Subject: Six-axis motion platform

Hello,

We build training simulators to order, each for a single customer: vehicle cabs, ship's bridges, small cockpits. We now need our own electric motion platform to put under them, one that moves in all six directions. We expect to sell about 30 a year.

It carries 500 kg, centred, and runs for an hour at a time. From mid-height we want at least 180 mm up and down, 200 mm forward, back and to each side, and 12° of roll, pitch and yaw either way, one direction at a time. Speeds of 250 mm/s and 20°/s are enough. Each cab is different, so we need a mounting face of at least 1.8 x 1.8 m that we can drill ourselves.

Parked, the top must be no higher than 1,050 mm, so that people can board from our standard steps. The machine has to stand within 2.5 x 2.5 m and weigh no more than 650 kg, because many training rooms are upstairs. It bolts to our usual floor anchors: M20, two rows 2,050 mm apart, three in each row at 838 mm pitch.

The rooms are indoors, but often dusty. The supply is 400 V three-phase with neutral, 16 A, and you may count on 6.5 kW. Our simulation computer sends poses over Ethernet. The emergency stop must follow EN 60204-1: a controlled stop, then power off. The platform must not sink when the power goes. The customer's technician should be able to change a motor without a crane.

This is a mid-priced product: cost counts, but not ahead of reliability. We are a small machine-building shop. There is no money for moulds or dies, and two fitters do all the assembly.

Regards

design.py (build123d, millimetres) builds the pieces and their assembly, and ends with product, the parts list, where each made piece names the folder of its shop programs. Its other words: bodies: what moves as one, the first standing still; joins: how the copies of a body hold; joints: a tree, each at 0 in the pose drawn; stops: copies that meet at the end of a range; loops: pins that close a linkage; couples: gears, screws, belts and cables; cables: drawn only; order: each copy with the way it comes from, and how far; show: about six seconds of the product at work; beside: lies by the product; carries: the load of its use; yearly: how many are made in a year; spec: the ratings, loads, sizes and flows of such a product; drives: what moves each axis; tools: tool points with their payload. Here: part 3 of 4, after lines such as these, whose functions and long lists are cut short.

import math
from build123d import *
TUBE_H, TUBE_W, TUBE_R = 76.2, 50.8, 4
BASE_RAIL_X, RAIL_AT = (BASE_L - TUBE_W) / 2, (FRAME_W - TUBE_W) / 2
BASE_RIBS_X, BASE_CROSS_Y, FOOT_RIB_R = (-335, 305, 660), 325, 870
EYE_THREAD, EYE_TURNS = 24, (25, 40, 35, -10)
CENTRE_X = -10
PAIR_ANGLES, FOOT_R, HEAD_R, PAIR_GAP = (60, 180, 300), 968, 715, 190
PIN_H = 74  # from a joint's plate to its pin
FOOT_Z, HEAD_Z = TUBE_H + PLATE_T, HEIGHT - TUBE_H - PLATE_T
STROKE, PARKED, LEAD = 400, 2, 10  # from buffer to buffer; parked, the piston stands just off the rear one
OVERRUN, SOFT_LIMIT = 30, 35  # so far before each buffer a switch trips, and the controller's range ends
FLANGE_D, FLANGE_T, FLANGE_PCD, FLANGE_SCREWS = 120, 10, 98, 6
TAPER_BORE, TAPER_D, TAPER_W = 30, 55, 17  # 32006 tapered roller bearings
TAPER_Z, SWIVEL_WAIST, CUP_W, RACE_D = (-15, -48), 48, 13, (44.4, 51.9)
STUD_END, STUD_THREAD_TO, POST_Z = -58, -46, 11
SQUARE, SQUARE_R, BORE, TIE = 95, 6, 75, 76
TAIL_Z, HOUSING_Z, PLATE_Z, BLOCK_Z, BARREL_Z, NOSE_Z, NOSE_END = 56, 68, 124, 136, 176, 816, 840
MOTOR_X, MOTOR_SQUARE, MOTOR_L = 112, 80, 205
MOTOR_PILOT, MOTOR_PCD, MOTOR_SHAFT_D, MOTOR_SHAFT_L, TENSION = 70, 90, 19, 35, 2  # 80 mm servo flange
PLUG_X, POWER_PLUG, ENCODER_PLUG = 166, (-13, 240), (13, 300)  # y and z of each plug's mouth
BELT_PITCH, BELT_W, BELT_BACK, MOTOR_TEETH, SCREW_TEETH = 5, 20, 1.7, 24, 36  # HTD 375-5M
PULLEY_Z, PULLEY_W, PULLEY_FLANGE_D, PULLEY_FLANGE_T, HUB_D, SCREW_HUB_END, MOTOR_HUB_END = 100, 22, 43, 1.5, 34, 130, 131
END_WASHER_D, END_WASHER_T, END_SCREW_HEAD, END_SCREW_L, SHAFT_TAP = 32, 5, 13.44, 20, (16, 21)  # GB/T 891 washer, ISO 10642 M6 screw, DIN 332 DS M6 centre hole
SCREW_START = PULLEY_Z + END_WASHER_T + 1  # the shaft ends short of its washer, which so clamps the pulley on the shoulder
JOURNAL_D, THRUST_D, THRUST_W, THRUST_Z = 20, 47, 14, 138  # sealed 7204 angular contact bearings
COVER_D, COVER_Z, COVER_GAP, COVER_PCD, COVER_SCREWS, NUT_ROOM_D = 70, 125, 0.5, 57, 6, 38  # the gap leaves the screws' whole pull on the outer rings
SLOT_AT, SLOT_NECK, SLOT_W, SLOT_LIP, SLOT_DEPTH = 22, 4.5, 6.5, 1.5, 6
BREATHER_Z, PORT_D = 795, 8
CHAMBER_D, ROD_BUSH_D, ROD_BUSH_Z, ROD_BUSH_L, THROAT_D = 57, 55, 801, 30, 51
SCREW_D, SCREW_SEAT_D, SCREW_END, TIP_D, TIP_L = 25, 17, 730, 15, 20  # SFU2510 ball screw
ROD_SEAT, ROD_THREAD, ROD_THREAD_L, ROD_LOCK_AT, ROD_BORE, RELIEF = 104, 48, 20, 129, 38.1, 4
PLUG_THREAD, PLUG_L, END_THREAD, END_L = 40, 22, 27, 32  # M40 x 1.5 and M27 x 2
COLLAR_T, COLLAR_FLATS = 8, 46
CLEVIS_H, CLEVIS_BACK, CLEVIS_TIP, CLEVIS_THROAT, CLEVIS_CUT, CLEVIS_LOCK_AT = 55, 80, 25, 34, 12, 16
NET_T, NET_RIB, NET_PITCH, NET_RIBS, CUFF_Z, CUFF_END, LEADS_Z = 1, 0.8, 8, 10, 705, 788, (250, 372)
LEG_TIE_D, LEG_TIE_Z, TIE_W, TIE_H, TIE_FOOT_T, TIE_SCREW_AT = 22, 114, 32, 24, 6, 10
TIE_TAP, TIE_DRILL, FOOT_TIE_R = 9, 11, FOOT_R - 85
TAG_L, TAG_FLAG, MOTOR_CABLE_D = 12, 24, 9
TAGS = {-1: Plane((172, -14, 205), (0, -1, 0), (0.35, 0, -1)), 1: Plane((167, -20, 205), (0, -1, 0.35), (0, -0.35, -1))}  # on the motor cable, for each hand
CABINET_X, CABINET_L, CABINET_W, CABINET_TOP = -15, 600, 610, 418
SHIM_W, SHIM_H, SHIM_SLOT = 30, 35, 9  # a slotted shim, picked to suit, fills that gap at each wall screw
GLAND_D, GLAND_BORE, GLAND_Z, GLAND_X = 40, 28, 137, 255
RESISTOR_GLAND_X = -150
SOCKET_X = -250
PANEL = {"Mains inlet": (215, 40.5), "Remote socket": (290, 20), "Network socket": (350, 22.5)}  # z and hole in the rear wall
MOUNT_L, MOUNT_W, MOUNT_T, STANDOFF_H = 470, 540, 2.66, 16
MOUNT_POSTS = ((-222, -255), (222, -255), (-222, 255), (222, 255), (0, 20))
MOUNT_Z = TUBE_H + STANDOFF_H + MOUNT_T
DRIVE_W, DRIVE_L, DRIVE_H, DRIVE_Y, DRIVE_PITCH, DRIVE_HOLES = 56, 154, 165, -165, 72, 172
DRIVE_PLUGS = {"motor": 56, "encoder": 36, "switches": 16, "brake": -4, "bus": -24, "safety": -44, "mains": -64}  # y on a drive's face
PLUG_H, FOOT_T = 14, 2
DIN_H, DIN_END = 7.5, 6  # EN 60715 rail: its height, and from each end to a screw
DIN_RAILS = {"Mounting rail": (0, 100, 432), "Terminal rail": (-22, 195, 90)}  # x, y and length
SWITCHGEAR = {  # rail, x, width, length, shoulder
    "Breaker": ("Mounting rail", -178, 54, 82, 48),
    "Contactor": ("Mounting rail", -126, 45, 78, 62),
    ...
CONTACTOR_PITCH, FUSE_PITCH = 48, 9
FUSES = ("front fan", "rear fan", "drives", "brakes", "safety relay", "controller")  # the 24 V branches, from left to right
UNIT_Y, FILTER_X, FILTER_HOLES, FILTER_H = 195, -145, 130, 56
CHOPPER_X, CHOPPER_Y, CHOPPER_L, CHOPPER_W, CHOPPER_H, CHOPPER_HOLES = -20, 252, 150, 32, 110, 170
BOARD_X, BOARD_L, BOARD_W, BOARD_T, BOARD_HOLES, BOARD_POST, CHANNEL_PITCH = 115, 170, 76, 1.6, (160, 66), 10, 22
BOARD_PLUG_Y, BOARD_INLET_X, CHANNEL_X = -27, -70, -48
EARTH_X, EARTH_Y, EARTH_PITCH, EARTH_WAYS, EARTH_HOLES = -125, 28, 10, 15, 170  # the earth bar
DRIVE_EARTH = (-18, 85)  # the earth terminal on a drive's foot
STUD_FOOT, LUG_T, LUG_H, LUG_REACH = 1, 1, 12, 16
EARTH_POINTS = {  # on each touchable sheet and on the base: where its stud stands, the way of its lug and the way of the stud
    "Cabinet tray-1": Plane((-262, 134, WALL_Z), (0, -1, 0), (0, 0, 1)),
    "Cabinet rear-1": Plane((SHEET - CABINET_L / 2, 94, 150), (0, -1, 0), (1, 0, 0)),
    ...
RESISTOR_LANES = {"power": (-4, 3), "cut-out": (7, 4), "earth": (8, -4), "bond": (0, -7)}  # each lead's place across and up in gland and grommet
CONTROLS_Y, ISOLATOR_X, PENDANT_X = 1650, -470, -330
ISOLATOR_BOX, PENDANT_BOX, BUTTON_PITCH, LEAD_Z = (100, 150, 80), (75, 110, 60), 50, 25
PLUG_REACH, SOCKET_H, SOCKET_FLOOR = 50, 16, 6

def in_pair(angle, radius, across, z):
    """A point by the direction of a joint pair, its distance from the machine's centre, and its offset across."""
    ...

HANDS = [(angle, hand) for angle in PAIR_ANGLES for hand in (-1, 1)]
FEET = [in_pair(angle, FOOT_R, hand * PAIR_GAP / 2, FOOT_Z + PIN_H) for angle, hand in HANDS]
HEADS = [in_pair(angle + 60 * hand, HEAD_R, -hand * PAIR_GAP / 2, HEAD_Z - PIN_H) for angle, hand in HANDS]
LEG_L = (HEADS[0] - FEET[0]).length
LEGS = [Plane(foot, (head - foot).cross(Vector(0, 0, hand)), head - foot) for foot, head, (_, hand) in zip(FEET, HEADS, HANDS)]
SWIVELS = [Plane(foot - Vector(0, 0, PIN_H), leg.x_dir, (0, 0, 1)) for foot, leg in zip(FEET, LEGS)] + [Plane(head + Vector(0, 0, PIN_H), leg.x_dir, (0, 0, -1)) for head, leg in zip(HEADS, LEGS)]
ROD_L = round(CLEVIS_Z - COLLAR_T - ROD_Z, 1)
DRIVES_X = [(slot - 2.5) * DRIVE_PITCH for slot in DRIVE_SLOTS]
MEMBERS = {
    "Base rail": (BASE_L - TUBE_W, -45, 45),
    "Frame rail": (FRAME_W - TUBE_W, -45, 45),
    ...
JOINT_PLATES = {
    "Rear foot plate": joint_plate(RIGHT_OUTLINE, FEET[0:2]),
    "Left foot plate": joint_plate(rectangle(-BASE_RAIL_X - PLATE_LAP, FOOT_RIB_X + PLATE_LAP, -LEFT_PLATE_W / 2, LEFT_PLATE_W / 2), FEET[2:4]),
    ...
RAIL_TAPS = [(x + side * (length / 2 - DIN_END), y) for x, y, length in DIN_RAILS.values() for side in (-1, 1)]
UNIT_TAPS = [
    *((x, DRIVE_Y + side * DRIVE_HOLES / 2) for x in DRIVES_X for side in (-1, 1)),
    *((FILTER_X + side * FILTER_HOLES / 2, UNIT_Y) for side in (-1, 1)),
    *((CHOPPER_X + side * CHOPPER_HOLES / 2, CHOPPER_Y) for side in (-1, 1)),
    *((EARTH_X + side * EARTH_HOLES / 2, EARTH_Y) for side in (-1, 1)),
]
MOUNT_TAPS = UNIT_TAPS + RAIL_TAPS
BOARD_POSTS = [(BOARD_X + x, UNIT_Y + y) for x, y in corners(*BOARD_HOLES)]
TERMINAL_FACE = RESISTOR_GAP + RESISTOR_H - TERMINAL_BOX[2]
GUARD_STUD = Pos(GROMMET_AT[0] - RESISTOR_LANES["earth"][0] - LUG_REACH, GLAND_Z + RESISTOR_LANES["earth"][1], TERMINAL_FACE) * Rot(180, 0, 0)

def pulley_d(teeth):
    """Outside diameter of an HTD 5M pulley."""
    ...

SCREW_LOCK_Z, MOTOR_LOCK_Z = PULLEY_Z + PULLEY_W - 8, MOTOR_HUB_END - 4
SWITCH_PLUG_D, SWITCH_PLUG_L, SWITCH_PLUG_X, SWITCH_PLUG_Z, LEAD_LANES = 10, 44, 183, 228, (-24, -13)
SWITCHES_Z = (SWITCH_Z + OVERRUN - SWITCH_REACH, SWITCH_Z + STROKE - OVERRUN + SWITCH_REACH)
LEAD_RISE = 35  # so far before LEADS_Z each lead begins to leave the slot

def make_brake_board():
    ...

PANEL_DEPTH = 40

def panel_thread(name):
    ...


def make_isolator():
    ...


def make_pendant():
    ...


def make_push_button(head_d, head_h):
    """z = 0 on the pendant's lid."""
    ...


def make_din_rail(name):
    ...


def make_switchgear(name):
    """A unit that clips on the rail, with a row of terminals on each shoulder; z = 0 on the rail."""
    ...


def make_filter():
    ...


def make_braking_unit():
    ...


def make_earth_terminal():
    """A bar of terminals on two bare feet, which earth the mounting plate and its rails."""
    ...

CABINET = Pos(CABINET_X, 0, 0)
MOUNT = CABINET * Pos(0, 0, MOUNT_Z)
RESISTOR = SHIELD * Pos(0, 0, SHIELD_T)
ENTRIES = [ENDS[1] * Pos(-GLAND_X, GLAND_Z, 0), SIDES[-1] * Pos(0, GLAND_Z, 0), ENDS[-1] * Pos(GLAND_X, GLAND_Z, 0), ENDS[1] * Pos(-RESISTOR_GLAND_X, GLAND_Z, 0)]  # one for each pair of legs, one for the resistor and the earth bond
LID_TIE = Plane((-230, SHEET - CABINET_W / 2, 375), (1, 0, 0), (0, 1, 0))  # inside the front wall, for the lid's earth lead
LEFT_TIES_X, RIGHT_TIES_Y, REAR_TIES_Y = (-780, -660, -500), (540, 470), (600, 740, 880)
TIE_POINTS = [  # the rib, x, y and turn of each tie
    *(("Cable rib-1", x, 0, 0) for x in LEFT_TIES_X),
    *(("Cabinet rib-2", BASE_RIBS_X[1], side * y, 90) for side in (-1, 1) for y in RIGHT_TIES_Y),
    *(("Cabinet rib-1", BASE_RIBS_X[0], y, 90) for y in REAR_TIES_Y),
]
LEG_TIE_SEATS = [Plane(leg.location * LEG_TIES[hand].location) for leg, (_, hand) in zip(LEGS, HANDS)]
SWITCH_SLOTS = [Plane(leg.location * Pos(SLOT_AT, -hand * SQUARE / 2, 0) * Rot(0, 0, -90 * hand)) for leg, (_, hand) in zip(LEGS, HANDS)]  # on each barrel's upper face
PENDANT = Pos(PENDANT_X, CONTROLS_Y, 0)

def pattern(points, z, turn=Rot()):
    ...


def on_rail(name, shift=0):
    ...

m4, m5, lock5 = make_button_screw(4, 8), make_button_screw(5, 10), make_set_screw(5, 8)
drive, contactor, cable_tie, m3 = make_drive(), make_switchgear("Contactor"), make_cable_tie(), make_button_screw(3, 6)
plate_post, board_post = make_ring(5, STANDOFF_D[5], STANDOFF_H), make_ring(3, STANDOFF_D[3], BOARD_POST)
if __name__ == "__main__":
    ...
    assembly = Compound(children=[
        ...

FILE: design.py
        *[MOUNT * place * m5 for place in pattern(MOUNT_POSTS, 0)],  # Plate screw
        *[MOUNT * Pos(x, DRIVE_Y, 0) * drive for x in DRIVES_X],  # Servo drive
        MOUNT * Pos(*DIN_RAILS["Mounting rail"][:2], 0) * make_din_rail("Mounting rail"),  # Mounting rail-1
        MOUNT * Pos(*DIN_RAILS["Terminal rail"][:2], 0) * make_din_rail("Terminal rail"),  # Terminal rail-1
        MOUNT * Pos(FILTER_X, UNIT_Y, 0) * make_filter(),  # Mains filter-1
        MOUNT * Pos(CHOPPER_X, CHOPPER_Y, 0) * make_braking_unit(),  # Braking unit-1
        MOUNT * Pos(EARTH_X, EARTH_Y, 0) * make_earth_terminal(),  # Earth terminal-1
        *[MOUNT * place * m4 for place in pattern(UNIT_TAPS, FOOT_T) + pattern(RAIL_TAPS, 1)],  # Unit screw
        on_rail("Breaker") * make_switchgear("Breaker"),  # Breaker-1
        *[on_rail("Contactor", k * CONTACTOR_PITCH) * contactor for k in range(2)],  # Contactor
        on_rail("Terminal block") * make_switchgear("Terminal block"),  # Terminal block-1
        on_rail("Safety relay") * make_switchgear("Safety relay"),  # Safety relay-1
        on_rail("Power supply") * make_switchgear("Power supply"),  # Power supply-1
        on_rail("Controller") * make_switchgear("Controller"),  # Controller-1
        on_rail("Neutral terminal") * make_switchgear("Neutral terminal"),  # Neutral terminal-1
        on_rail("Fuse block") * make_switchgear("Fuse block"),  # Fuse block-1
        *[MOUNT * place * board_post for place in pattern(BOARD_POSTS, -MOUNT_T)],  # Board standoff
        MOUNT * Pos(BOARD_X, UNIT_Y, BOARD_POST - MOUNT_T) * make_brake_board(),  # Brake board-1
        *[MOUNT * place * m3 for place in pattern(BOARD_POSTS, BOARD_POST - MOUNT_T + BOARD_T)],  # Board screw
        *[Pos(x, y, TUBE_H) * Rot(0, 0, turn) * cable_tie for _, x, y, turn in TIE_POINTS],  # Cable tie
        CABINET * LID_TIE.location * cable_tie,  # Cable tie-11

        Pos(ISOLATOR_X, CONTROLS_Y, 0) * make_isolator(),  # Isolator-1
        PENDANT * make_pendant(),  # Pendant-1
        PENDANT * Pos(0, BUTTON_PITCH / 2, PENDANT_BOX[2]) * make_push_button(40, 14),  # Stop button-1
        PENDANT * Pos(0, -BUTTON_PITCH / 2, PENDANT_BOX[2]) * make_push_button(22, 5),  # Reset button-1
    ])


# ================================================================ the product
def one(name, k=0):
    return f"{name}-{k + 1}"


def some(name, k, count):
    """The k-th set of so many copies."""
    return [one(name, k * count + i) for i in range(count)]


def each(k, *names, **counts):
    """The copies that belong to leg or swivel k."""
    return [one(name, k) for name in names] + [copy for name, count in counts.items() for copy in some(name.replace("_", " "), k, count)]


def xyz(vector):
    return [round(value, 5) for value in vector]


def made(name, material, finish, **more):
    return {name: {"folder": name.lower().replace(" ", "_"), "material": material, "finish": finish, **more}}


def bought(title, material, finish, grams, **more):
    return {"bought": title, "material": material, "finish": finish, "grams": grams, **more}


def thread(male, d, pitch, start, end):
    """A thread between two points, or between two heights on the z axis."""
    start, end = ([0, 0, at] if isinstance(at, (int, float)) else list(at) for at in (start, end))
    return {"male": male, "d": d, "pitch": pitch, "from": start, "to": end}


BLACK, OXIDE, ANODISED = "#17191d paint", "blackened steel", "aluminium"
MILD, ALLOY = "mild steel S235", "aluminium 6061-T6"
SERVO = "AC servo motor 80 mm, 400 V 1 kW, 3000 rpm, 3.18 N m, with 24 V brake of 4 N m and 17-bit absolute encoder"
BALL_SCREW = "ball screw SFU2510 with nut, ends machined, grease port in the flange's face"
TAPERED, ANGULAR = "tapered roller bearing 32006 (30 x 55 x 17)", "angular contact ball bearing 7204-2RS (20 x 47 x 14), sealed, ground for pairing"
STATION = "operator's pendant: latching emergency stop with 2 break contacts and reset button with lamp, 24 V 3 A"
PANEL_TITLES = {
    "Mains inlet": ("keyed mains inlet socket and plug, 3 phases, neutral and earth, 400 V 20 A", "black plastic", 120),
    "Remote socket": ("keyed 8-pole socket and plug for the pendant, 24 V", "nickel", 30),
    "Network socket": ("RJ45 panel socket", "black plastic", 25),
}

PIECES = {
    **{name: piece for title in (*MEMBERS, *JOINT_PLATES, "Cabinet rib", "Shield rib", "Corner plate", "Floor strip") for name, piece in made(title, MILD, BLACK).items()},
    **made("Swivel housing", "steel C45", OXIDE),
    **made("Eye stud", "alloy steel 42CrMo4", OXIDE, threads=[thread(True, TAPER_BORE, 1.5, STUD_END, STUD_THREAD_TO)]),
    **made("Swivel cap", ALLOY, ANODISED),
    **made("Joint pin", "case-hardening steel 16MnCr5", OXIDE),
    **made("Tail clevis", "steel C45", OXIDE),
    **made("Belt housing", ALLOY, ANODISED),
    **made("Motor plate", ALLOY, ANODISED),
    **made("Nut plate", MILD, "zinc steel"),
    **made("Bearing block", ALLOY, ANODISED),
    **made("Bearing cover", "steel C45", OXIDE),
    **made("Barrel", "aluminium 6063-T6", ANODISED),
    **made("Front cap", ALLOY, ANODISED),
    **made("Buffer", "TPU", "#c8862a plastic"),
    **made("Front buffer", "TPU", "#c8862a plastic"),
    **made("Buffer washer", MILD, "zinc steel"),
    **made("Piston", ALLOY, ANODISED, threads=[thread(False, ROD_THREAD, 1.5, ROD_SEAT + ROD_THREAD_L - 1, ROD_SEAT + RELIEF)]),
    **made("Rod", "steel C45", "chrome", threads=[thread(True, ROD_THREAD, 1.5, 0, ROD_THREAD_L - RELIEF), thread(False, PLUG_THREAD, 1.5, ROD_L, ROD_L - PLUG_L - 3)]),
    **made("Rod plug", "steel C45", "zinc steel", threads=[thread(True, PLUG_THREAD, 1.5, -PLUG_L, -RELIEF), thread(True, END_THREAD, 2, COLLAR_T + END_L, COLLAR_T + RELIEF)]),

    **made("Rod clevis", "steel C45", OXIDE, threads=[thread(False, END_THREAD, 2, -CLEVIS_BACK, -CLEVIS_THROAT)]),
    **made("Tip guide", "acetal (POM)", "white plastic"),
    **made("Cabinet tray", "steel DC01", BLACK),
    **made("Cabinet front", "steel DC01", BLACK),
    **made("Cabinet rear", "steel DC01", BLACK),
    **made("Cabinet lid", "steel DC01", BLACK),
    **made("Mounting plate", "galvanised steel DX51D", "zinc steel"),
    **made("Heat shield", "galvanised steel DX51D", "zinc steel"),
    **made("Brake board", "FR4", "green"),
    "Lifting eye": bought("lifting eye bolt DIN 580 M24", "steel", OXIDE, 870, threads=[thread(True, EYE_THREAD, 3, 0, -36)]),
    "Swivel bearing cup": bought(TAPERED, "steel", "steel", 65),
    "Swivel bearing cone": bought(TAPERED, "steel", "steel", 105),
    "Swivel seal": bought("radial shaft seal 40 x 55 x 7", "rubber NBR", "black rubber", 12),
    "Stud nut": bought("locknut KM6, M30 x 1.5, self-locking", "steel", "steel", 40, threads=[thread(False, TAPER_BORE, 1.5, 0, 7)]),
    "Eye bush": bought("flanged plain bush 20 x 23 x 16.5, PTFE-lined bronze", "bronze", "bronze", 16),
    "Pin clip": bought("circlip DIN 471 20 x 1.2", "spring steel", "zinc steel", 1.3, flexible=True),
    "Tip clip": bought("circlip DIN 471 15 x 1", "spring steel", OXIDE, 0.7, flexible=True),
    "Net sleeve": bought("elastic protective net sleeve for 90 to 130 mm", "LDPE", "#1f3f9c plastic", 70, flexible=True),
    "Screw bearing outer ring": bought(ANGULAR, "steel", "steel", 65),
    "Screw bearing inner ring": bought(ANGULAR, "steel", "steel", 45),
    "Screw seal": bought("radial shaft seal 28 x 40 x 7", "rubber NBR", "black rubber", 8),
    "Seal ring": bought("inner ring IR 20 x 28 x 20, hardened and plunge-ground", "steel", "steel", 45),
    "Rod bush": bought("plain bush 50 x 55 x 30, PTFE-lined bronze", "bronze", "bronze", 100),
    "Window plug": bought("ribbed oblong blanking plug 48 x 16", "LDPE", "grey plastic", 3),
    "Wiper": bought("snap-in rod wiper 50 x 58 x 5 / 8 for an ISO 6195 C groove", "TPU", "black rubber", 5),
    "Limit switch": bought("unipolar magnetic cylinder switch, drop-in for a T-slot, 3 mT, 24 V, with quarter-turn clamp screw", "PA6", "black plastic", 4),
    "Switch plug": bought("keyed M8 plug and coupling, 3 poles, 24 V", "PA6", "black plastic", 6),
    "Grease plug": bought("flush grease nipple M8", "brass", "brass", 3, threads=[thread(True, PORT_D, 1.25, 0, -8)]),
    "Breather": bought("sintered breather plug M8", "brass", "brass", 3, threads=[thread(True, PORT_D, 1.25, 0, -8)]),
    "Servo motor": bought(SERVO, "aluminium", "#141414 paint", 3600),
    "Motor shaft": bought(SERVO, "steel", "steel", 190, threads=[thread(False, 6, 1, BLOCK_Z - MOTOR_SHAFT_L, BLOCK_Z - MOTOR_SHAFT_L + SHAFT_TAP[0])]),
    "Belt": bought("toothed belt HTD 375-5M, 20 wide", "rubber CR", "black rubber", 30),
    "Motor pulley": bought("toothed pulley HTD 24-5M, bore 19, keyed, hub faced", "steel", "steel", 180, threads=[thread(False, 5, 0.8, (-HUB_D / 2, 0, MOTOR_LOCK_Z), (-MOTOR_SHAFT_D / 2, 0, MOTOR_LOCK_Z))]),
    "Screw pulley": bought("toothed pulley HTD 36-5M, bore 17, keyed, counterbored", "steel", "steel", 370, threads=[thread(False, 5, 0.8, (-pulley_d(SCREW_TEETH) / 2, 0, SCREW_LOCK_Z), (-SCREW_SEAT_D / 2, 0, SCREW_LOCK_Z))]),
    "Motor key": bought("parallel key DIN 6885 A 6 x 6 x 25", "steel", "steel", 7),
    "Screw key": bought("parallel key DIN 6885 A 5 x 5 x 20", "steel", "steel", 4),
    "End washer": bought("shaft end washer GB/T 891, 32 x 5, countersunk for M6", "steel", OXIDE, 28),
    "Ball screw": bought(BALL_SCREW, "steel", "steel", 2250, threads=[thread(True, JOURNAL_D, 1, SCREW_HUB_END, THRUST_Z + 2), thread(False, 6, 1, SCREW_START, SCREW_START + SHAFT_TAP[0])]),
    "Ball nut": bought(BALL_SCREW, "steel", "steel", 600),
    "Screw nut": bought("locknut KM4, M20 x 1, self-locking", "steel", "steel", 19, threads=[thread(False, JOURNAL_D, 1, 0, 6)]),
    "Guide band": bought("split PTFE guide band 15 x 1.5", "PTFE", "brown plastic", 11, flexible=True),
    "Magnet ring": bought("split flexible NdFeB magnet band 50 x 3, 0.55 T, magnetised across its width, north edge marked", "rubber", "black rubber", 170),
    "Flange screw": {"bought": "ISO4762 M8x25", "finish": "zinc steel"},
    "Tie screw": {"bought": "ISO4762 M8x140", "finish": "zinc steel"},
    "Motor screw": {"bought": "ISO4762 M6x30", "finish": "zinc steel"},
    "Wall screw": {"bought": "ISO7380 M5x10", "finish": "zinc steel"},
    **{name: {"bought": title} for name, title in {
        "Cap screw": "ISO4762 M8x45", "Cover screw": "ISO4762 M5x16", "Block screw": "ISO4762 M6x20", "Housing screw": "ISO4762 M6x60",
        "End screw": "ISO10642 M6x20", "Nut screw": "ISO4762 M6x25", "Eye nut": "ISO4032 M24", "Earth nut": "ISO4032 M6", "Dowel": "ISO2338 6x16", "Pulley set screw": "ISO4026 M5x8", "Rod set screw": "ISO4026 M5x10",
        "Clevis set screw": "ISO4026 M6x12", "Tray screw": "ISO7380 M5x10", "Plate screw": "ISO7380 M5x10", "Latch screw": "ISO7380 M4x8",
        "Unit screw": "ISO7380 M4x8", "Board screw": "ISO7380 M3x6", "Latch nut": "CLINCH M4", "Plate standoff": "STANDOFF M5x16", "Board standoff": "STANDOFF M3x10",
        "Resistor screw": "ISO7380 M5x10", "Shield screw": "ISO7380 M5x10", "Mount screw": "ISO7380 M4x10",
    }.items()},
    "Wall shim": bought("slotted machinery shim 35 x 30 x 0.7, slot 9", "stainless steel 304", "stainless steel", 5),
    "Filter fan": bought("snap-in filter fan 204 x 204, 24 V 8 W", "ABS", "#eeeeec plastic", 750),
    "Exit filter": bought("snap-in exit filter 204 x 204", "ABS", "#eeeeec plastic", 260),
    "Latch": bought("toggle latch with hook", "stainless steel 304", "stainless steel", 45),
    "Gland": bought("split cable gland M40 x 1.5 with a slit multi-hole insert", "PA6", "black plastic", 45, threads=[thread(True, GLAND_D, 1.5, 0, -12)]),
    "Gland nut": bought("split gland locknut M40 x 1.5", "PA6", "black plastic", 6, threads=[thread(False, GLAND_D, 1.5, 0, -5)]),
    **{name: bought(title, "PA6", finish, grams, threads=[thread(True, panel_thread(name), 1, 0, -12)]) for name, (title, finish, grams) in PANEL_TITLES.items()},
    **{f"{name} nut": bought(f"panel nut M{panel_thread(name)} x 1", "PA6", "black plastic", 4, threads=[thread(False, panel_thread(name), 1, 0, -5)]) for name in PANEL},
    "Mains plug": bought(PANEL_TITLES["Mains inlet"][0], "PA6", "black plastic", 110),
    "Remote plug": bought(PANEL_TITLES["Remote socket"][0], "PA6", "nickel", 25),
    "Isolator": bought("enclosed rotary isolator switch, lockable, 4 poles, 400 V 25 A", "PC", "light grey plastic", 550),
    "Pendant": bought(STATION, "PC", "yellow plastic", 180),
    "Stop button": bought(STATION, "PA6", "red plastic", 70),
    "Reset button": bought(STATION, "PA6", "blue plastic", 40),
    "Servo drive": bought("servo drive 3 x 400 V 1 kW, 3.5 A rated, 11 A peak, with DC link terminals, safe torque off, 24 V control supply, CANopen", "PC-ABS V0", "#2a2d33 plastic", 1500),
    "Mounting rail": bought("top-hat rail EN 60715 35 x 7.5", "steel", "zinc steel", 150),
    "Terminal rail": bought("top-hat rail EN 60715 35 x 7.5, 90 long", "steel", "zinc steel", 30),
    "Mains filter": bought("mains filter, 3 phases and neutral, 400 V 20 A", "steel", "zinc steel", 900),
    "Braking unit": bought("braking chopper for a 750 V DC link, 30 A peak, with fault contact", "PC-ABS V0", "#2a2d33 plastic", 900),
    "Braking resistor": bought("braking resistor 36 ohm 2 kW in a louvred guard, with thermal cut-out and M6 earth stud", "steel", "zinc steel", 4500, threads=[thread(True, 6, 1, *(xyz((GUARD_STUD * Pos(0, 0, z)).position) for z in (LUG_H, STUD_FOOT)))]),
    "Grommet": bought("open grommet, bore 28, for a hole of 36", "silicone", "black rubber", 4),
    "Earth terminal": bought("earth bar, 15 terminals of 10 mm2", "brass", "brass", 150),
    "Earth stud": bought("weld stud M6 x 12", "mild steel", "steel", 3, threads=[thread(True, 6, 1, LUG_H, STUD_FOOT)]),
    "Earth lug": bought("ring lug M6 with toothed lock washer", "brass", "brass", 4),
    "Breaker": bought("circuit breaker, 3 poles, 400 V C16 A", "PA6 V0", "light grey plastic", 350),
    "Contactor": bought("contactor 400 V 25 A, coil 24 V, with mirror contact", "PA6 V0", "dark grey plastic", 480),
    "Terminal block": bought("distribution terminal block, 3 poles, 400 V 32 A", "PA6 V0", "grey plastic", 160),
    "Neutral terminal": bought("neutral through-terminal 4 mm2, 400 V 32 A", "PA6 V0", "blue plastic", 12),
    "Fuse block": bought("24 V fuse terminal block, 6 ways with 0 V terminals, fuses 5 x 20 of 1, 1, 4, 5, 2 and 1 A", "PA6 V0", "grey plastic", 140),
    "Safety relay": bought("two-channel safety relay 24 V, monitored reset, feedback loop, instant and delayed contacts of 6 A", "PA6 V0", "yellow plastic", 330),
    "Power supply": bought("rail power supply 230 V to 24 V 10 A, fused, short-circuit proof", "aluminium", "aluminium", 900),
    "Controller": bought("six-axis motion controller 24 V, Ethernet and CANopen", "PC-ABS V0", "#2a2d33 plastic", 450),
    "Cable tie": bought("cable tie on a self-adhesive mount", "PA6", "black plastic", 5),
    "Leg tie": bought("cable tie on a screw mount", "PA6", "#d0202a plastic", 4),
    "Foot tie": bought("long cable tie on a screw mount", "PA6", "black plastic", 5),
    "Cable tag": bought("marker tag for a cable", "PA6", "#d0202a plastic", 1),
}


# ---------------------------------------------------------------- weldments
# MIG fillets, ground flush on the top faces and stitched along the plates; the beads aren't drawn
def copies(name, *numbers):
    return [f"{name}-{number}" for number in numbers]


BASE_LONG = ["Frame rail-1", "Cabinet rib-1", "Cabinet rib-2", "Long rib-1", "Frame rail-2"]
BASE_CROSS = [copies("Base cross rib A", 1, 2), ["Base cross rib B-1", "Shield rib-1"], copies("Base cross rib C", 1, 2), copies("Base cross rib D", 1, 2)]
TOP_LONG = ["Frame rail-6", "Long rib-2", "Long rib-3", "Long rib-4", "Frame rail-4"]
BASE_TUBES = {
    **{tube: copies("Base rail", 1, 2) for tube in BASE_LONG},
    **{tube: BASE_LONG[k : k + 2] for k, pair in enumerate(BASE_CROSS) for tube in pair},
    "Foot rib-1": copies("Base cross rib A", 1, 2),
    "Cable rib-1": ["Foot rib-1", "Cabinet rib-1"],
    **{tube: BASE_LONG[2:4] for tube in copies("Slant rib", 1, 2)},
}
BASE_PLATES = {
    "Floor strip-1": ["Base rail-1"], "Floor strip-2": ["Base rail-2"],
    "Corner plate-1": ["Base rail-1", "Frame rail-1"], "Corner plate-2": ["Base rail-1", "Frame rail-2"],
    "Corner plate-3": ["Base rail-2", "Frame rail-2"], "Corner plate-4": ["Base rail-2", "Frame rail-1"],
    "Rear foot plate-1": ["Base rail-2", "Slant rib-1", *BASE_LONG[2:4]],
    "Left foot plate-1": ["Frame rail-1", "Foot rib-1"],
    "Front foot plate-1": ["Base rail-1", "Slant rib-2", *BASE_LONG[2:4]],
}
TOP_TUBES = {
    **{tube: copies("Frame rail", 3, 5) for tube in TOP_LONG},
    **{tube: TOP_LONG[k : k + 2] for k, letter in enumerate("ABCD") for tube in some(f"Top cross rib {letter}", 0, 4 if k % 2 else 2)},
    **{tube: copies("Top cross rib D", 3, 4) for tube in copies("Pad rib", 1, 2)},
}
TOP_PLATES = {
    "Rear pad-1": TOP_LONG[1:3] + copies("Top cross rib B", 2, 4),
    "Front pad-1": TOP_LONG[1:3] + copies("Top cross rib B", 1, 3),
    "Right pad-1": copies("Pad rib", 1, 2) + copies("Top cross rib D", 3, 4),
}
RAIL_UNITS = {**{one(name): one(rail) for name, (rail, *_) in SWITCHGEAR.items()}, "Contactor-2": "Mounting rail-1"}
WALL_HALVES = ["Cabinet rear-1", "Cabinet front-1"]
CONTROLS = ["Isolator-1", "Pendant-1", "Stop button-1", "Reset button-1"]
GRILLES = copies("Filter fan", 1, 2) + copies("Exit filter", 1, 2)

# Seals and wipers are drawn as fitted, without the oversize that they are sold with
# Every thread on the legs and swivels, the set screws too, is locked with medium-strength adhesive, which has no join here
JOINS = [
    *([piece, other, "weld"] for seams in (BASE_TUBES, BASE_PLATES, TOP_TUBES, TOP_PLATES) for piece, others in seams.items() for other in others),
    [*WALL_HALVES, "weld"],  # TIG, at two corners
    *([one("Earth stud", k), sheet, "weld"] for k, sheet in enumerate(EARTH_POINTS)),  # stud-welded, and masked for the coat
    *([grille, WALL_HALVES[k // 2], "snap"] for k, grille in enumerate(GRILLES)),
    *([unit, rail, "snap"] for unit, rail in RAIL_UNITS.items()),
    *([nut, WALL_HALVES[k // 2], "press"] for k, nut in enumerate(some("Latch nut", 0, 4))),
    ["Grommet-1", "Heat shield-1", "snap"],
    *([post, "Cabinet tray-1", "press"] for post in some("Plate standoff", 0, len(MOUNT_POSTS))),
    *([post, "Mounting plate-1", "press"] for post in some("Board standoff", 0, 4)),
    *([one("Cable tie", k), rib, "glue"] for k, (rib, *_) in enumerate(TIE_POINTS)),
    ["Cable tie-11", "Cabinet front-1", "glue"],
]
for k in range(12):
    JOINS += [[part, one("Swivel housing", k), "press"] for part in each(k, "Swivel seal", "Swivel cap", Swivel_bearing_cup=2)]
    JOINS += [[part, one("Eye stud", k), "press"] for part in (one("Swivel bearing cone", 2 * k), *some("Eye bush", k, 2))]
    JOINS += [[clip, one("Joint pin", k), "snap"] for clip in some("Pin clip", k, 2)]
for k in range(6):
    JOINS += [[*each(k, "Screw seal", "Bearing block"), "press"], [*each(k, "Window plug", "Belt housing"), "press"]]
    JOINS += [[part, one("Ball screw", k), "press"] for part in each(k, "Seal ring", Screw_bearing_inner_ring=2)]  # the outer rings slide in, and the cover clamps them
    JOINS += [[*each(k, "Rod bush", "Front cap"), "press"], [*each(k, "Wiper", "Front cap"), "snap"]]
    JOINS += [[dowel, one("Belt housing", k), "press"] for dowel in some("Dowel", k, 2)]
    JOINS += [[*each(k, *pair), "glue"] for pair in (("Buffer", "Bearing block"), ("Buffer washer", "Buffer"), ("Front buffer", "Front cap"), ("Magnet ring", "Piston"))]
    JOINS += [[switch, one("Barrel", k), "clamp"] for switch in some("Limit switch", k, 2)]  # by the switch's own screw and cam
    JOINS += [[*each(k, "Net sleeve", "Barrel"), "press"]]  # it is stretched on and grips by its own spring
    JOINS += [[*each(k, "Tip clip", "Ball screw"), "snap"]]


# ---------------------------------------------------------------- mechanism
def swivel_case(k):
    return each(k, "Swivel housing", "Swivel seal", "Swivel cap", Swivel_bearing_cup=2, Flange_screw=FLANGE_SCREWS)


def swivel_eye(k):
    return each(k, "Eye stud", "Stud nut", Swivel_bearing_cone=2, Eye_bush=2)


def pin_set(k):
    return each(k, "Joint pin", Pin_clip=2)


def pulley_fixings(k):
    return each(k, "End washer", "End screw", "Pulley set screw")


def hinge(name, parent, child, at, axis, **more):
    return {"name": name, "type": "hinge", "on": parent, "moves": child, "at": xyz(at), "axis": xyz(axis), **more}


MOTOR_TORQUE, MOTOR_PEAK, MOTOR_RPM, EFFICIENCY = 3.18, 9.5, 3000, 0.9
PAYLOAD = 500
# The passive joints have no stops: these ranges hold all that any six strokes ask of them
FOOT_SWIVEL, FOOT_PIN, HEAD_PIN, HEAD_SWIVEL = [-45, 45], [-15, 45], [-50, 35], [-90, 90]
TRAVEL_A_TURN = LEAD * MOTOR_TEETH / SCREW_TEETH
THRUST, PEAK_THRUST = (round(torque * 2000 * math.pi / TRAVEL_A_TURN * EFFICIENCY, -2) for torque in (MOTOR_TORQUE, MOTOR_PEAK))

# The pins float in their forks and the tip guide on its journal: each is listed with one body
BODIES = {"base": [], "platform": [*copies("Frame rail", 3, 5), *TOP_TUBES, *TOP_PLATES, *(copy for k in range(6, 12) for copy in swivel_case(k))]}
JOINTS, LOOPS, COUPLES, STOPS, DRIVES = [], [], [], [], []
for k, leg in enumerate(LEGS):
    n, lift = k + 1, leg.z_dir.cross(Vector(0, 0, 1)).normalized()
    foot, cylinder, rod, head, screw, rotor = (f"{body} {n}" for body in ("foot", "cylinder", "rod", "head", "screw", "rotor"))
    BODIES[foot], BODIES[head] = swivel_eye(k), swivel_eye(k + 6)
    BODIES[cylinder] = pin_set(k) + each(
        k, "Tail clevis", "Belt housing", "Motor plate", "Bearing block", "Barrel", "Front cap", "Net sleeve", "Screw seal", "Rod bush", "Wiper", "Grease plug", "Breather", "Servo motor", "Belt", "Leg tie",
        "Mount screw", "Window plug", "Bearing cover", "Buffer", "Buffer washer", "Front buffer", "Nut plate", "Cable tag",
        Tie_screw=4, Cap_screw=4, Block_screw=4, Cover_screw=COVER_SCREWS, Housing_screw=2, Motor_screw=4, Dowel=2, Screw_bearing_outer_ring=2, Limit_switch=2, Switch_plug=2)
    BODIES[rod] = pin_set(k + 6) + each(k, "Ball nut", "Piston", "Magnet ring", "Rod", "Rod set screw", "Rod plug", "Rod clevis", "Clevis set screw", Guide_band=2, Nut_screw=6)
    BODIES[screw] = each(k, "Ball screw", "Seal ring", "Screw nut", "Screw key", "Screw pulley", "Tip guide", "Tip clip", Screw_bearing_inner_ring=2) + pulley_fixings(2 * k)
    BODIES[rotor] = each(k, "Motor shaft", "Motor key", "Motor pulley") + pulley_fixings(2 * k + 1)
    JOINTS += [
        hinge(f"foot swivel {n}", "base", foot, SWIVELS[k].origin, (0, 0, 1), range=FOOT_SWIVEL),
        hinge(f"foot pin {n}", foot, cylinder, FEET[k], lift, range=FOOT_PIN),
        {"name": f"leg {n}", "type": "turn-slide", "on": cylinder, "moves": rod, "at": xyz(leg.from_local_coords((0, 0, ROD_BUSH_Z))), "axis": xyz(leg.z_dir), "range": [-PARKED, STROKE - PARKED]},
        hinge(f"head pin {n}", rod, head, HEADS[k], lift, range=HEAD_PIN),
        hinge(f"screw {n}", cylinder, screw, leg.from_local_coords((0, 0, THRUST_Z + THRUST_W)), leg.z_dir),
        hinge(f"rotor {n}", cylinder, rotor, leg.from_local_coords((MOTOR_X, 0, BLOCK_Z)), leg.z_dir),
    ]
    if k:
        LOOPS += [{"between": [head, "platform"], "at": xyz(SWIVELS[k + 6].from_local_coords((0, 0, z + TAPER_W / 2))), "axis": [0, 0, 1]} for z in TAPER_Z]  # one at each bearing
    else:
        JOINTS.append(hinge("head swivel 1", head, "platform", SWIVELS[6].origin, (0, 0, 1), range=HEAD_SWIVEL))
    COUPLES += [  # the rod's own turn also turns the nut; the controller adds turn x LEAD / 360 to the stroke, which is left out here
        {"follows": f"screw {n}", "drive": f"leg {n}.slide", "ratio": -360 / LEAD, "between": each(k, "Ball screw", "Ball nut"), "unit": True},
        {"follows": f"rotor {n}", "drive": f"screw {n}", "between": each(k, "Motor pulley", "Screw pulley"), "belt": one("Belt", k)},
    ]
    STOPS += [{"joint": f"leg {n}.slide", "at": end, "between": [one("Piston", k), buffer]} for end, buffer in zip((-PARKED, STROKE - PARKED), each(k, "Buffer washer", "Front buffer"))]
    DRIVES.append({"joint": f"leg {n}.slide", "by": each(k, "Servo motor", "Motor shaft"), "rated": THRUST, "peak": PEAK_THRUST, "speed": round(TRAVEL_A_TURN * MOTOR_RPM / 60), "brake": True})


# The controller takes a pose only if every stroke stays SOFT_LIMIT off both buffers, and every leg LEAST_LEAN off the axis of its head swivel,
# which holds the rod against the screw's torque. Only to park does it pass the rear switches, at creep speed.
LEAST_LEAN = 20


def pose(seconds, heave, surge=0, sway=0, roll=0, pitch=0, yaw=0):
    middle = Vector(CENTRE_X, 0, HEAD_Z - PIN_H)
    place = Pos(middle + Vector(surge, sway, heave)) * Rot(roll, pitch, yaw)
    legs = [(place * Pos(head - middle)).position - foot for foot, head in zip(FEET, HEADS)]
    assert all(SOFT_LIMIT <= leg.length - LEG_L + PARKED <= STROKE - SOFT_LIMIT and leg.get_angle(Plane(place).z_dir) >= LEAST_LEAN for leg in legs)
    return {"move": {f"leg {k + 1}.slide": round(leg.length - LEG_L, 1) for k, leg in enumerate(legs)}, "seconds": seconds}


MID, LOW, HIGH = 270, 55, 470
SHOW = [pose(1, MID), pose(0.7, MID, roll=14), pose(0.9, MID, pitch=14), pose(0.9, MID, yaw=16), pose(1, MID, surge=180), pose(0.9, MID, sway=180), pose(1, HIGH), pose(1.5, LOW)]


# ---------------------------------------------------------------- order of assembly
def put(what, way=None, travel=0):
    step = {"put": [what] if isinstance(what, str) else list(what)}
    return {**step, "from": xyz(way), "travel": travel} if way is not None else step


def group(name, steps, way, travel):
    return [{"group": name, "steps": steps}, put("@" + name, way, travel)]


ABOVE, BELOW = (0, 0, 1), (0, 0, -1)


def weldment(rails, tubes):
    return [put(rails[0]), put(rails[1], ABOVE, 100), *(put(tube, ABOVE, 100) for tube in tubes)]


def swivel_steps(k):
    out, pin = SWIVELS[k].z_dir, SWIVELS[k].x_dir
    cups, cones, bushes = (some(name, k, 2) for name in ("Swivel bearing cup", "Swivel bearing cone", "Eye bush"))
    steps = [
        put(one("Swivel housing", k)), put([cups[0], cones[0]], out, 30), put(one("Swivel seal", k), out, 15),
        put(one("Eye stud", k), out, 80),  # a sleeve through the open end backs the upper cone, so that its rollers take no load
        put([cups[1], cones[1]], -out, 35), put(one("Stud nut", k), -out, 20), put(one("Swivel cap", k), -out, 20), put(bushes[0], pin, 20), put(bushes[1], -pin, 20),
    ]
    return [*group(f"swivel {k + 1}", steps, out, 80), put(some("Flange screw", k, FLANGE_SCREWS), out, 30)]


def earth_steps(k, way):
    return [put(part, way, 15) for part in each(k, "Earth stud", "Earth lug", "Earth nut")]


def pin_steps(k):
    pin, clips = SWIVELS[k].x_dir, some("Pin clip", k, 2)
    return [put(one("Joint pin", k), pin, 85), put(clips[0], pin, 10), put(clips[1], -pin, 10)]


def pulley_steps(k, leg):
    washer, screw, lock = pulley_fixings(k)
    return [put(washer, -leg.z_dir, 10), put(screw, -leg.z_dir, 25), put(lock, -leg.x_dir, 25)]


def leg_steps(k):
    x, y, z, n = LEGS[k].x_dir, LEGS[k].y_dir, LEGS[k].z_dir, k + 1
    outer, inner = (some(name, k, 2) for name in ("Screw bearing outer ring", "Screw bearing inner ring"))
    steps = [
        put(each(k, "Ball screw", "Ball nut")),
        *group(f"piston {n}", [put(one("Piston", k)), *({"put": [ring], "in_place": "opened"} for ring in each(k, "Magnet ring", Guide_band=2))], z, 560),
        put(some("Nut screw", k, 6), -z, 40), put(one("Tip guide", k), z, 30), put(one("Tip clip", k), z, 10),
        put(one("Rod", k), z, 450), put(one("Rod set screw", k), y, 15),
        put(one("Seal ring", k), -z, 105),
        *group(f"block {n}", [put(one("Bearing block", k)), *(put(part, z, 15) for part in each(k, "Screw seal", "Buffer", "Buffer washer"))], -z, 135),
        put([outer[0], inner[0]], -z, 85), put([outer[1], inner[1]], -z, 70), put(one("Screw nut", k), -z, 55), put(one("Screw key", k), y, 10),
        put(one("Bearing cover", k), -z, 55), put(some("Cover screw", k, COVER_SCREWS), -z, 25),
        put(one("Motor plate", k), -z, 55), put(some("Block screw", k, 4), -z, 30),
        *group(f"barrel {n}", [put(one("Barrel", k)), put(one("Grease plug", k), y, 12)], z, 690),
        *group(f"cap {n}", [put(one("Front cap", k)), put(one("Rod bush", k), -z, 85), put(one("Wiper", k), z, 10), put(one("Front buffer", k), -z, 15), put(one("Breather", k), x, 12)], z, 115),
        put(some("Cap screw", k, 4), z, 70), put(one("Rod plug", k), z, 30), put(one("Rod clevis", k), z, 40), put(one("Clevis set screw", k), y, 20),
        put(one("Screw pulley", k), -z, 40), *pulley_steps(2 * k, LEGS[k]),
        *group(f"motor {n}", [put(each(k, "Servo motor", "Motor shaft")), put(one("Motor key", k), y, 10), put(one("Motor pulley", k), -z, 40), *pulley_steps(2 * k + 1, LEGS[k])], z, 45),
        {"put": [one("Belt", k)], "in_place": "wound"},  # the endless belt is slipped on with the motor slid inward
        put(one("Nut plate", k), -z, 40), put(some("Motor screw", k, 4), z, 230),
        *group(f"housing {n}", [put(one("Belt housing", k)), put(some("Dowel", k, 2), z, 15), put(one("Window plug", k), -z, 15)], -z, 55),
        put(some("Housing screw", k, 2), -z, 70), put(one("Tail clevis", k), -z, 10), put(some("Tie screw", k, 4), -z, 170),
        put(one("Net sleeve", k), z, 840), put(some("Limit switch", k, 2), SWITCH_SLOTS[k].x_dir, 15), put(some("Switch plug", k, 2), x, 20), put(one("Cable tag", k), x, 20),
        *(put(part, LEG_TIE_SEATS[k].z_dir, 15) for part in each(k, "Leg tie", "Mount screw")),
    ]
    return group(f"leg {n}", steps, ABOVE, 100) + pin_steps(k)


LEFT, RIGHT, FRONT, BACK = (-1, 0, 0), (1, 0, 0), (0, -1, 0), (0, 1, 0)
ELECTRICS = [
    put("Mounting plate-1"), put(some("Board standoff", 0, 4), BELOW, 15),
    put([*some("Servo drive", 0, 6), "Mounting rail-1", "Terminal rail-1", "Mains filter-1", "Braking unit-1", "Earth terminal-1"], ABOVE, 30), put(some("Unit screw", 0, len(MOUNT_TAPS)), ABOVE, 15),
    put(RAIL_UNITS, ABOVE, 20), put("Brake board-1", ABOVE, 20), put(some("Board screw", 0, 4), ABOVE, 10),
]
WALLS = [
    put("Cabinet front-1"), put("Cabinet rear-1", ABOVE, 350), *earth_steps(1, RIGHT), put(copies("Latch nut", 1, 2), RIGHT, 10), put(copies("Latch nut", 3, 4), LEFT, 10),
    put([*GRILLES[:2], "Gland-2"], LEFT, 70), put(GRILLES[2:], RIGHT, 30), put(copies("Gland", 1, 4), BACK, 30), put("Gland-3", FRONT, 30),
    put("Gland nut-2", RIGHT, 20), put(copies("Gland nut", 1, 4), FRONT, 20), put("Gland nut-3", BACK, 20),
    put(["Mains inlet-1", "Mains plug-1"], BACK, 50), put(["Remote socket-1", "Remote plug-1"], BACK, 50), put("Network socket-1", BACK, 50), put([one(f"{name} nut") for name in PANEL], FRONT, 50),
    put("Cable tie-11", BACK, 20),
]
# The base stands on trestles until its eyes are in; the legs lean on props until the platform, hung from a crane, is pinned
ORDER = [
    *weldment(copies("Base rail", 1, 2), [*BASE_TUBES, *BASE_PLATES]),
    put(some("Lifting eye", 0, 4), ABOVE, 45), put(some("Eye nut", 0, 4), BELOW, 25), *earth_steps(3, BACK), *earth_steps(4, ABOVE),
    *(step for k in range(6) for step in swivel_steps(k)),
    *group("tray", [put("Cabinet tray-1"), *earth_steps(0, ABOVE), put(some("Plate standoff", 0, len(MOUNT_POSTS)), BELOW, 20)], ABOVE, 30), put(some("Tray screw", 0, 4), ABOVE, 15),
    *group("electrics", ELECTRICS, ABOVE, 50), put(some("Plate screw", 0, len(MOUNT_POSTS)), ABOVE, 15),
    *group("walls", WALLS, ABOVE, 250), put(copies("Wall screw", 1, 2), FRONT, 15), put(copies("Wall screw", 3, 4), BACK, 15),
    *({"put": some("Wall shim", k, 2), "path": [[0, 0, SHIM_H], [0, inward, 0], [0, 0, 315]]} for k, inward in enumerate((40, -40))),  # dropped over the wall screws before these are tightened
    *group("shield", [put("Heat shield-1"), put("Grommet-1", BACK, 15)], BACK, 20), put(some("Shield screw", 0, 4), BACK, 15),
    *group("resistor", [put("Braking resistor-1"), put("Earth lug-6", FRONT, 15), put("Earth nut-6", FRONT, 15)], BACK, 170), put(some("Resistor screw", 0, 4), BACK, 15),
    *group("lid", [put("Cabinet lid-1"), *earth_steps(2, BELOW)], ABOVE, 20), put("Latch-1", LEFT, 20), put("Latch-2", RIGHT, 20), put(copies("Latch screw", 1, 2), LEFT, 20), put(copies("Latch screw", 3, 4), RIGHT, 20),
    put(some("Cable tie", 0, len(TIE_POINTS)), ABOVE, 20), put(some("Foot tie", 0, 3), ABOVE, 20), put(copies("Mount screw", 7, 8, 9), ABOVE, 15),
    *(step for k in range(6) for step in leg_steps(k)),
    *group("platform", [*weldment(copies("Frame rail", 3, 5), TOP_TUBES), put(list(TOP_PLATES), BELOW, 30), *(step for k in range(6, 12) for step in swivel_steps(k))], ABOVE, 150),
    *(step for k in range(6, 12) for step in pin_steps(k)),
    put("Isolator-1", ABOVE, 20), put(CONTROLS[1:], ABOVE, 20),
]


# ---------------------------------------------------------------- cables
def routed(corners_, radius):
    """Points and directions along straight runs between these corners, bent to the radius."""
    points = [Vector(corner) for corner in corners_]
    ways = [(b - a).normalized() for a, b in zip(points, points[1:])]
    path = [(points[0], ways[0])]
    for corner, before, after in zip(points[1:], ways, ways[1:]):
        half = math.radians(before.get_angle(after)) / 2
        path += [(corner - before * radius * math.tan(half), before), (corner + (after - before).normalized() * radius * (1 / math.cos(half) - 1), (before + after).normalized()), (corner + after * radius * math.tan(half), after)]
    path.append((points[-1], ways[-1]))
    return [b for a, b in zip([None, *path], path) if a is None or (a[0] - b[0]).length > 2]


def in_cabinet(path):
    return [["base", xyz(point + Vector(CABINET_X, 0, 0)), xyz(way)] for point, way in path]


def wire(d, *corners_, finish="black rubber"):
    return {"d": d, "finish": finish, "through": in_cabinet(routed(corners_, 3.7 * d))}


def arch(d, start, end, top, finish="black rubber"):
    """A wire that rises from one terminal and comes down on another."""
    return wire(d, start, (*start[:2], top), (*end[:2], top), end, finish=finish)


def from_panel(d, name, shift, end, finish="black rubber"):
    """A wire from the back of a socket to a terminal below."""
    x, z = SOCKET_X, PANEL[name][0] + shift
    return wire(d, (x, PANEL_BACK, z), (x, PANEL_BACK - 5 * d, z), (*end[:2], z), end, finish=finish)


def terminal(name, side, shift=0):
    rail, x, _, length, shoulder = SWITCHGEAR[name]
    return (x + shift, DIN_RAILS[rail][1] + side * (length / 2 - 9), MOUNT_Z + DIN_H + shoulder)


def fuse(branch):
    return terminal("Fuse block", -1, (FUSES.index(branch) - (len(FUSES) - 1) / 2) * FUSE_PITCH)


def drive_plug(x, name, shift=0):
    return (x + shift, DRIVE_Y + DRIVE_PLUGS[name], MOUNT_Z + DRIVE_H + PLUG_H)


def board_plug(x):
    return (BOARD_X + x, UNIT_Y + BOARD_PLUG_Y, MOUNT_Z - MOUNT_T + BOARD_POST + BOARD_T + 1)


def filter_plug(side, shift=0):
    return (FILTER_X + side * 40, UNIT_Y + shift, MOUNT_Z + FILTER_H + PLUG_H)


def chopper_plug(shift):
    return (CHOPPER_X + shift, CHOPPER_Y, MOUNT_Z + CHOPPER_H + PLUG_H)


PANEL_BACK, GLAND_IN, GLAND_OUT = CABINET_W / 2 - PANEL_DEPTH, 15, 27
CORD_Z, TIED_Z, RIB_CORD_Z = FOOT_Z + 12, FOOT_Z + TIE_FOOT_T + 13, TUBE_H + 16
# A leg's four cables: diameter, place across and up in the bundle, its plug on the drive and shift along that plug, and the y at which it rises there.
LEG_CABLES = ((MOTOR_CABLE_D, 5, -5, "motor", 0, -40), (7, 4.5, 4, "encoder", 0, -26), (3, 10.5, 1.2, "switches", -5, -14), (3, 10, 5.2, "switches", 5, -14))
WRAP_D, WRAP_AT = 19, (5.5, -1)
# Past the belt housing, in the leg's frame, then down to the foot plate, in the swivel's frame (toward the motor, along the leg, up), for each hand.
PAST_HOUSING = {-1: ((214, -20, LEG_TIE_Z), (213, -29, 54)), 1: ((173, -67, LEG_TIE_Z), (167, -69, 58))}
OVER_MOTOR = ((160, 348), (SWITCH_PLUG_X, 300), (SWITCH_PLUG_X, SWITCH_PLUG_Z - 4))  # x and z of the switch leads
ROUND_FOOT = {-1: ((182, 5, 42), (120, -56, 24), (34, -88, 15)), 1: ((150, -56, 96), (106, -82, 40), (34, -90, 16))}


def switch_lead(hand, start, out, lane):
    """Down the slot in the barrel's upper face, out through the net and over the motor; a lead that comes out beside the motor climbs between it and the barrel."""
    sunk, clear, gap, over = -hand * (SQUARE - SLOT_DEPTH - SLOT_LIP) / 2, -hand * (SQUARE / 2 + 5), SQUARE / 2 + 10, OVER_MOTOR[0][1]
    slot = [(SLOT_AT, sunk, start), (SLOT_AT, sunk, out + LEAD_RISE), (SLOT_AT, clear, out + LEAD_RISE / 2), (SLOT_AT, clear, out)]
    climb = [(gap, lane, over)] if out < over else []
    return routed([*slot, (gap, clear, out), *climb, *((x, lane, at) for x, at in OVER_MOTOR)], 11)


def leg_cables(k):
    """From the leg's tie to the foot's tie the bundle is a free loop, whose outer half swings with the eye."""
    leg, swivel, (angle, hand), gland = LEGS[k], SWIVELS[k], HANDS[k], Plane(ENTRIES[k // 2])
    body, back, rib = f"cylinder {k + 1}", round(gland.z_dir.Y), BASE_RIBS_X[1]
    line = [(body, leg.from_local_coords(point)) for point in PAST_HOUSING[hand]]
    line += [(carrier, swivel.from_local_coords((x, hand * along, z))) for carrier, (x, along, z) in zip((f"foot {k + 1}", f"foot {k + 1}", "base"), ROUND_FOOT[hand])]
    run = [in_pair(angle, radius, hand * across_, z) for radius, across_, z in ((FOOT_R + 54, 28, CORD_Z + 2), (FOOT_R - 25, 4, CORD_Z + 3), (FOOT_TIE_R, 0, TIED_Z))]
    if back:
        run += [Vector(rib + 72, back * 672, CORD_Z), Vector(rib + 16, back * 605, RIB_CORD_Z), *(Vector(rib, back * y, RIB_CORD_Z) for y in RIGHT_TIES_Y)]
        run += [Vector(rib - 32, back * 416, GLAND_Z - 26), gland.origin + gland.z_dir * 62 + Vector(6, 0, -4)]
    else:
        run += [*(Vector(x, 0, RIB_CORD_Z) for x in LEFT_TIES_X), gland.origin + Vector(-110, 0, -24), gland.origin + gland.z_dir * 50]
    line += [("base", point) for point in (*run, gland.origin + gland.z_dir * GLAND_OUT)]
    spots = [leg.from_local_coords((PLUG_X + 14, -15, 220)), *(point for _, point in line)]
    ways = [((b - a).normalized() + (c - b).normalized()).normalized() for a, b, c in zip(spots, spots[1:], spots[2:])] + [-gland.z_dir]
    tag, down = TAGS[hand], (0, 0, -1)
    starts = [
        [((PLUG_X, *POWER_PLUG), down), *((tag.from_local_coords((0, 0, end * TAG_L / 2)), tag.z_dir) for end in (-1, 1))],
        [((PLUG_X, *ENCODER_PLUG), down), ((PLUG_X + 8, 8, 225), (0.2, -0.3, -1))],
        *(switch_lead(hand, *lead) for lead in zip(SWITCHES_Z, LEADS_Z, LEAD_LANES)),
    ]

    def in_bundle(across_, rise):
        for (carrier, point), way in zip(line, ways):
            left = Vector(0, 0, 1).cross(way).normalized()
            yield [carrier, xyz(point - left * hand * across_ + way.cross(left) * rise), xyz(way)]

    for (d, across_, rise, plug, shift, aisle), start in zip(LEG_CABLES, starts):
        through = [[body, xyz(leg.from_local_coords(point)), xyz((leg.from_local_coords(way) - leg.origin).normalized())] for point, way in start]
        through += in_bundle(across_, rise)
        entry, end = Vector(through[-1][1]) - Vector(CABINET_X, 0, 0) - gland.z_dir * (GLAND_OUT + GLAND_IN), drive_plug(DRIVES_X[k], plug, shift)
        top = end[2] + 40 + (aisle + 40) * 1.2
        corner = (entry.X, aisle, entry.Z) if back else entry - gland.z_dir * 14
        through += in_cabinet(routed([entry, corner, (end[0], aisle, GLAND_Z + 35), (end[0], aisle, top), (*end[:2], top), end], 3.7 * d))
        yield {"d": d, "finish": "black rubber", "through": through}
    yield {"d": WRAP_D, "finish": "black plastic", "through": list(in_bundle(*WRAP_AT))[1:7]}  # spiral wrap against chafing, drawn smooth


def control_lead(d, start, across_, end, finish="black rubber"):
    """A lead from the rear wall, along the rib through its ties, over the rail and across the floor."""
    x, y = BASE_RIBS_X[0] + across_, start[1] + 7 * d
    corners_ = [start, (start[0], y, start[2]), (x, y + 90, RIB_CORD_Z), (x, RAIL_AT + 60, RIB_CORD_Z), (x, RAIL_AT + 200, d / 2), (end[0], end[1] - 170, d / 2), (end[0], end[1] - 60, end[2]), end]
    return {"d": d, "finish": finish, "through": [["base", xyz(point), xyz(way)] for point, way in routed(corners_, 3.7 * d)]}

def through_shield(d, start, top, drop_y, lane, *beyond, finish="black rubber"):
    """A wire from a terminal, down inside the rear wall and out by its gland and the shield's grommet, as far as the first y beyond; then to any further points."""
    x, z = RESISTOR_GLAND_X + RESISTOR_LANES[lane][0], GLAND_Z + RESISTOR_LANES[lane][1]
    return wire(d, start, (*start[:2], top), (x, drop_y, top), (x, drop_y, z), (x, beyond[0], z), *beyond[1:], finish=finish)


def outside(point):
    """A point of the machine, as seen from the cabinet's middle."""
    return tuple(Vector(point) - Vector(CABINET_X, 0, 0))


# Supply rails
#   400 V, 3 phases, 16 A: isolator, its lead and plug (5 x 2.5 mm2), inlet; then breaker, filter, contactor 1, contactor 2, terminal block (3 x 2.5 mm2).
#   400 V, 3 phases, 2 A a drive and 6 A peak: terminal block to each of the six drives (3 x 1.5 mm2).
#   Neutral: inlet, neutral terminal, filter (2.5 mm2); with one phase it goes on from there to the power supply (230 V, 1.2 A, 2 x 1.5 mm2).
#   DC link, 560 to 750 V, 21 A peak: chained from drive to drive and on to the braking unit, which switches the resistor (2 x 2.5 mm2).
#     The resistor takes 15.6 kW at once and 2 kW for good; ceaseless heave at full speed and load gives back 1.35 kW. Its three leads are of silicone.
#   Earth, never switched: inlet to the earth bar. From the bar a wire each (2.5 mm2) to the six drives, filter, power supply, braking unit, the resistor's
#     guard, tray, walls and lid, and one of 10 mm2 to the base; for the filters' leakage current a second conductor (10 mm2) runs from the base to the
#     isolator's earth terminal. Each motor and cylinder is earthed from its drive's earth terminal by the earth core of its motor cable.
#   24 V, 10 A: power supply to the fuse block (8.6 A, 2 x 2.5 mm2). Each branch has its own fuse and its own 0 V core:
#     brakes, through the safety relay's delayed contact to the brake board: 3.7 A, fuse 5 A, 2 x 1.5 mm2
#     the drives' control supply: 3 A, fuse 4 A, 2 x 1 mm2 to one drive, and 2 x 0.75 mm2 in the chain to either side of it
#     safety relay with both contactor coils: 0.7 A, fuse 2 A, 2 x 0.5 mm2
#     controller, 0.5 A, and each fan, 0.35 A: a fuse of 1 A each, 2 x 0.25 mm2
# Loads and inputs
#   Motor 1 to 6: its drive's motor plug, by the 9 mm cable (4 x 1.5 mm2 and a brake pair).
#   Brake 1 to 6, 0.5 A: a relay of the brake board, worked by the drive's release output; a 4-core lead to the drive's brake plug, then the pair in the motor cable.
#   Encoder 1 to 6: its drive's encoder plug (5 V), by the 7 mm cable.
#   Limit switches, two a leg: the drive's overtravel inputs (24 V), by the 3 mm leads.
#   Stop button on two channels, in series with the resistor's thermal cut-out and the braking unit's fault contact: the safety relay.
#     Its instant contacts tell the controller and have the drives ramp down and set their brakes; 0.3 s later its delayed contacts
#     open the drives' safe torque off, both contactors and the brake supply (EN 60204-1, stop category 1).
#   Reset button, in series with the contactors' mirror contacts: the safety relay's monitored reset; releasing the stop button starts nothing.
#   Host: network socket to the controller, its lead in the same ties as the pendant's; controller to the drives by a CANopen chain.
ROW_X = sorted(DRIVES_X)
RED, GREEN, GREY, BLUE = "red rubber", "green rubber", "grey rubber", "blue rubber"
FAN_X = 60 - CABINET_L / 2
EARTHED = ("lid", "tray", "walls", "filter", "inlet", "base", "resistor", "braking unit", *range(len(ROW_X)), "power supply")  # along the bar; the numbers are the drives in their row
EARTHS = {name: (EARTH_X + (k - (EARTH_WAYS - 1) / 2) * EARTH_PITCH, EARTH_Y, MOUNT_Z + PLUG_H) for k, name in enumerate(EARTHED)}
TERMINAL_Y, LOOP_Y = (RESISTOR * Pos(0, 0, TERMINAL_FACE)).position.Y, LID_TIE.origin.Y + TIE_H / 2
TRAY_LUG, WALL_LUG, LID_LUG, RIB_LUG, RAIL_LUG = (tuple(point.from_local_coords((LUG_REACH, 0, LUG_H))) for point in EARTH_POINTS.values())
ISOLATOR_IN, PENDANT_IN = ((x, CONTROLS_Y - box[1] / 2 - 20, LEAD_Z) for x, box in ((ISOLATOR_X, ISOLATOR_BOX), (PENDANT_X, PENDANT_BOX)))
MAINS_OUT, REMOTE_OUT = ((CABINET_X + SOCKET_X, CABINET_W / 2 + PLUG_REACH, PANEL[name][0]) for name in ("Mains inlet", "Remote socket"))
CABLES = [
    *(cable for k in range(6) for cable in leg_cables(k)),
    control_lead(12, MAINS_OUT, -6, (ISOLATOR_IN[0] - 4, *ISOLATOR_IN[1:])),
    control_lead(7, REMOTE_OUT, 6, PENDANT_IN),
    wire(6, *map(outside, (RAIL_LUG, (*RAIL_LUG[:2], 130), (RAIL_LUG[0], RAIL_AT + 90, 130), (RAIL_LUG[0], RAIL_AT + 180, 3), (ISOLATOR_X + 25, CONTROLS_Y - 260, 3), (ISOLATOR_X + 6, CONTROLS_Y - 150, LEAD_Z), (ISOLATOR_X + 6, *ISOLATOR_IN[1:]))), finish=GREEN),
    from_panel(8, "Mains inlet", 8, terminal("Breaker", 1)),
    from_panel(4, "Mains inlet", -2, terminal("Neutral terminal", 1), BLUE),
    arch(4, terminal("Neutral terminal", -1), filter_plug(-1, -10), 190, BLUE),
    arch(8, terminal("Breaker", -1), filter_plug(-1), 230),
    arch(8, filter_plug(1), terminal("Contactor", 1), 215),
    arch(8, terminal("Contactor", -1), terminal("Contactor", 1, CONTACTOR_PITCH), 215),
    arch(8, terminal("Contactor", -1, CONTACTOR_PITCH), terminal("Terminal block", 1), 215),
    *(arch(8, terminal("Terminal block", -1, (k - 2.5) * 9), drive_plug(x, "mains"), 385) for k, x in enumerate(ROW_X)),
    *(arch(7, drive_plug(a, "mains", 10), drive_plug(b, "mains", -10), 305) for a, b in zip(ROW_X, ROW_X[1:])),
    arch(7, chopper_plug(0), drive_plug(ROW_X[0], "mains", -10), 396),
    through_shield(9, chopper_plug(-50), 290, CHOPPER_Y, "power", TERMINAL_Y),
    through_shield(4, chopper_plug(42), 305, CHOPPER_Y + 20, "cut-out", TERMINAL_Y, finish=RED),
    arch(4, chopper_plug(58), terminal("Safety relay", 1, 6), 262, RED),
    from_panel(4, "Mains inlet", -10, EARTHS["inlet"], GREEN),
    through_shield(6, EARTHS["base"], 275, 235, "bond", RIB_LUG[1] + 35, outside((RIB_LUG[0], RIB_LUG[1] + 35, RIB_LUG[2])), outside(RIB_LUG), finish=GREEN),
    through_shield(4, EARTHS["resistor"], 262, 235, "earth", TERMINAL_Y - LUG_H, finish=GREEN),
    *(arch(4, EARTHS[k], (x + DRIVE_EARTH[0], DRIVE_Y + DRIVE_EARTH[1], MOUNT_Z + PLUG_H), 127, GREEN) for k, x in enumerate(ROW_X)),
    arch(4, EARTHS["filter"], filter_plug(-1, 18), 250, GREEN),
    arch(4, EARTHS["braking unit"], chopper_plug(-12), 272, GREEN),
    arch(4, EARTHS["power supply"], terminal("Power supply", 1, 18), 285, GREEN),
    arch(4, EARTHS["tray"], TRAY_LUG, 135, GREEN),
    wire(4, EARTHS["walls"], (*EARTHS["walls"][:2], WALL_LUG[2]), (WALL_LUG[0] + 30, *WALL_LUG[1:]), WALL_LUG, finish=GREEN),
    # The lid's lead hangs in a free loop from the tie by the front rim, so that the lid is lifted off and stood or laid in front of the cabinet with its bond on.
    wire(4, EARTHS["lid"], (*EARTHS["lid"][:2], 125), (-225, -30, 125), (-275, LOOP_Y, 125), (-275, LOOP_Y, LID_TIE.origin.Z), (-180, LOOP_Y, LID_TIE.origin.Z), (-180, LOOP_Y, 130), (120, LID_LUG[1], 130), (120, LID_LUG[1], 230), (*LID_LUG[:2], 300), LID_LUG, finish=GREEN),
    arch(7, filter_plug(1, 14), terminal("Power supply", 1), 250),
    arch(8, terminal("Power supply", -1), terminal("Fuse block", 1, 18), 305, RED),
    arch(7, fuse("brakes"), terminal("Safety relay", 1, -17), 222, RED),
    arch(7, terminal("Safety relay", -1, 18), board_plug(BOARD_INLET_X), 232, RED),
    arch(6, fuse("drives"), drive_plug(ROW_X[4], "safety"), 396, RED),
    arch(5, fuse("safety relay"), terminal("Safety relay", 1, 14), 216, RED),
    arch(3, fuse("controller"), terminal("Controller", 1, -20), 235, RED),
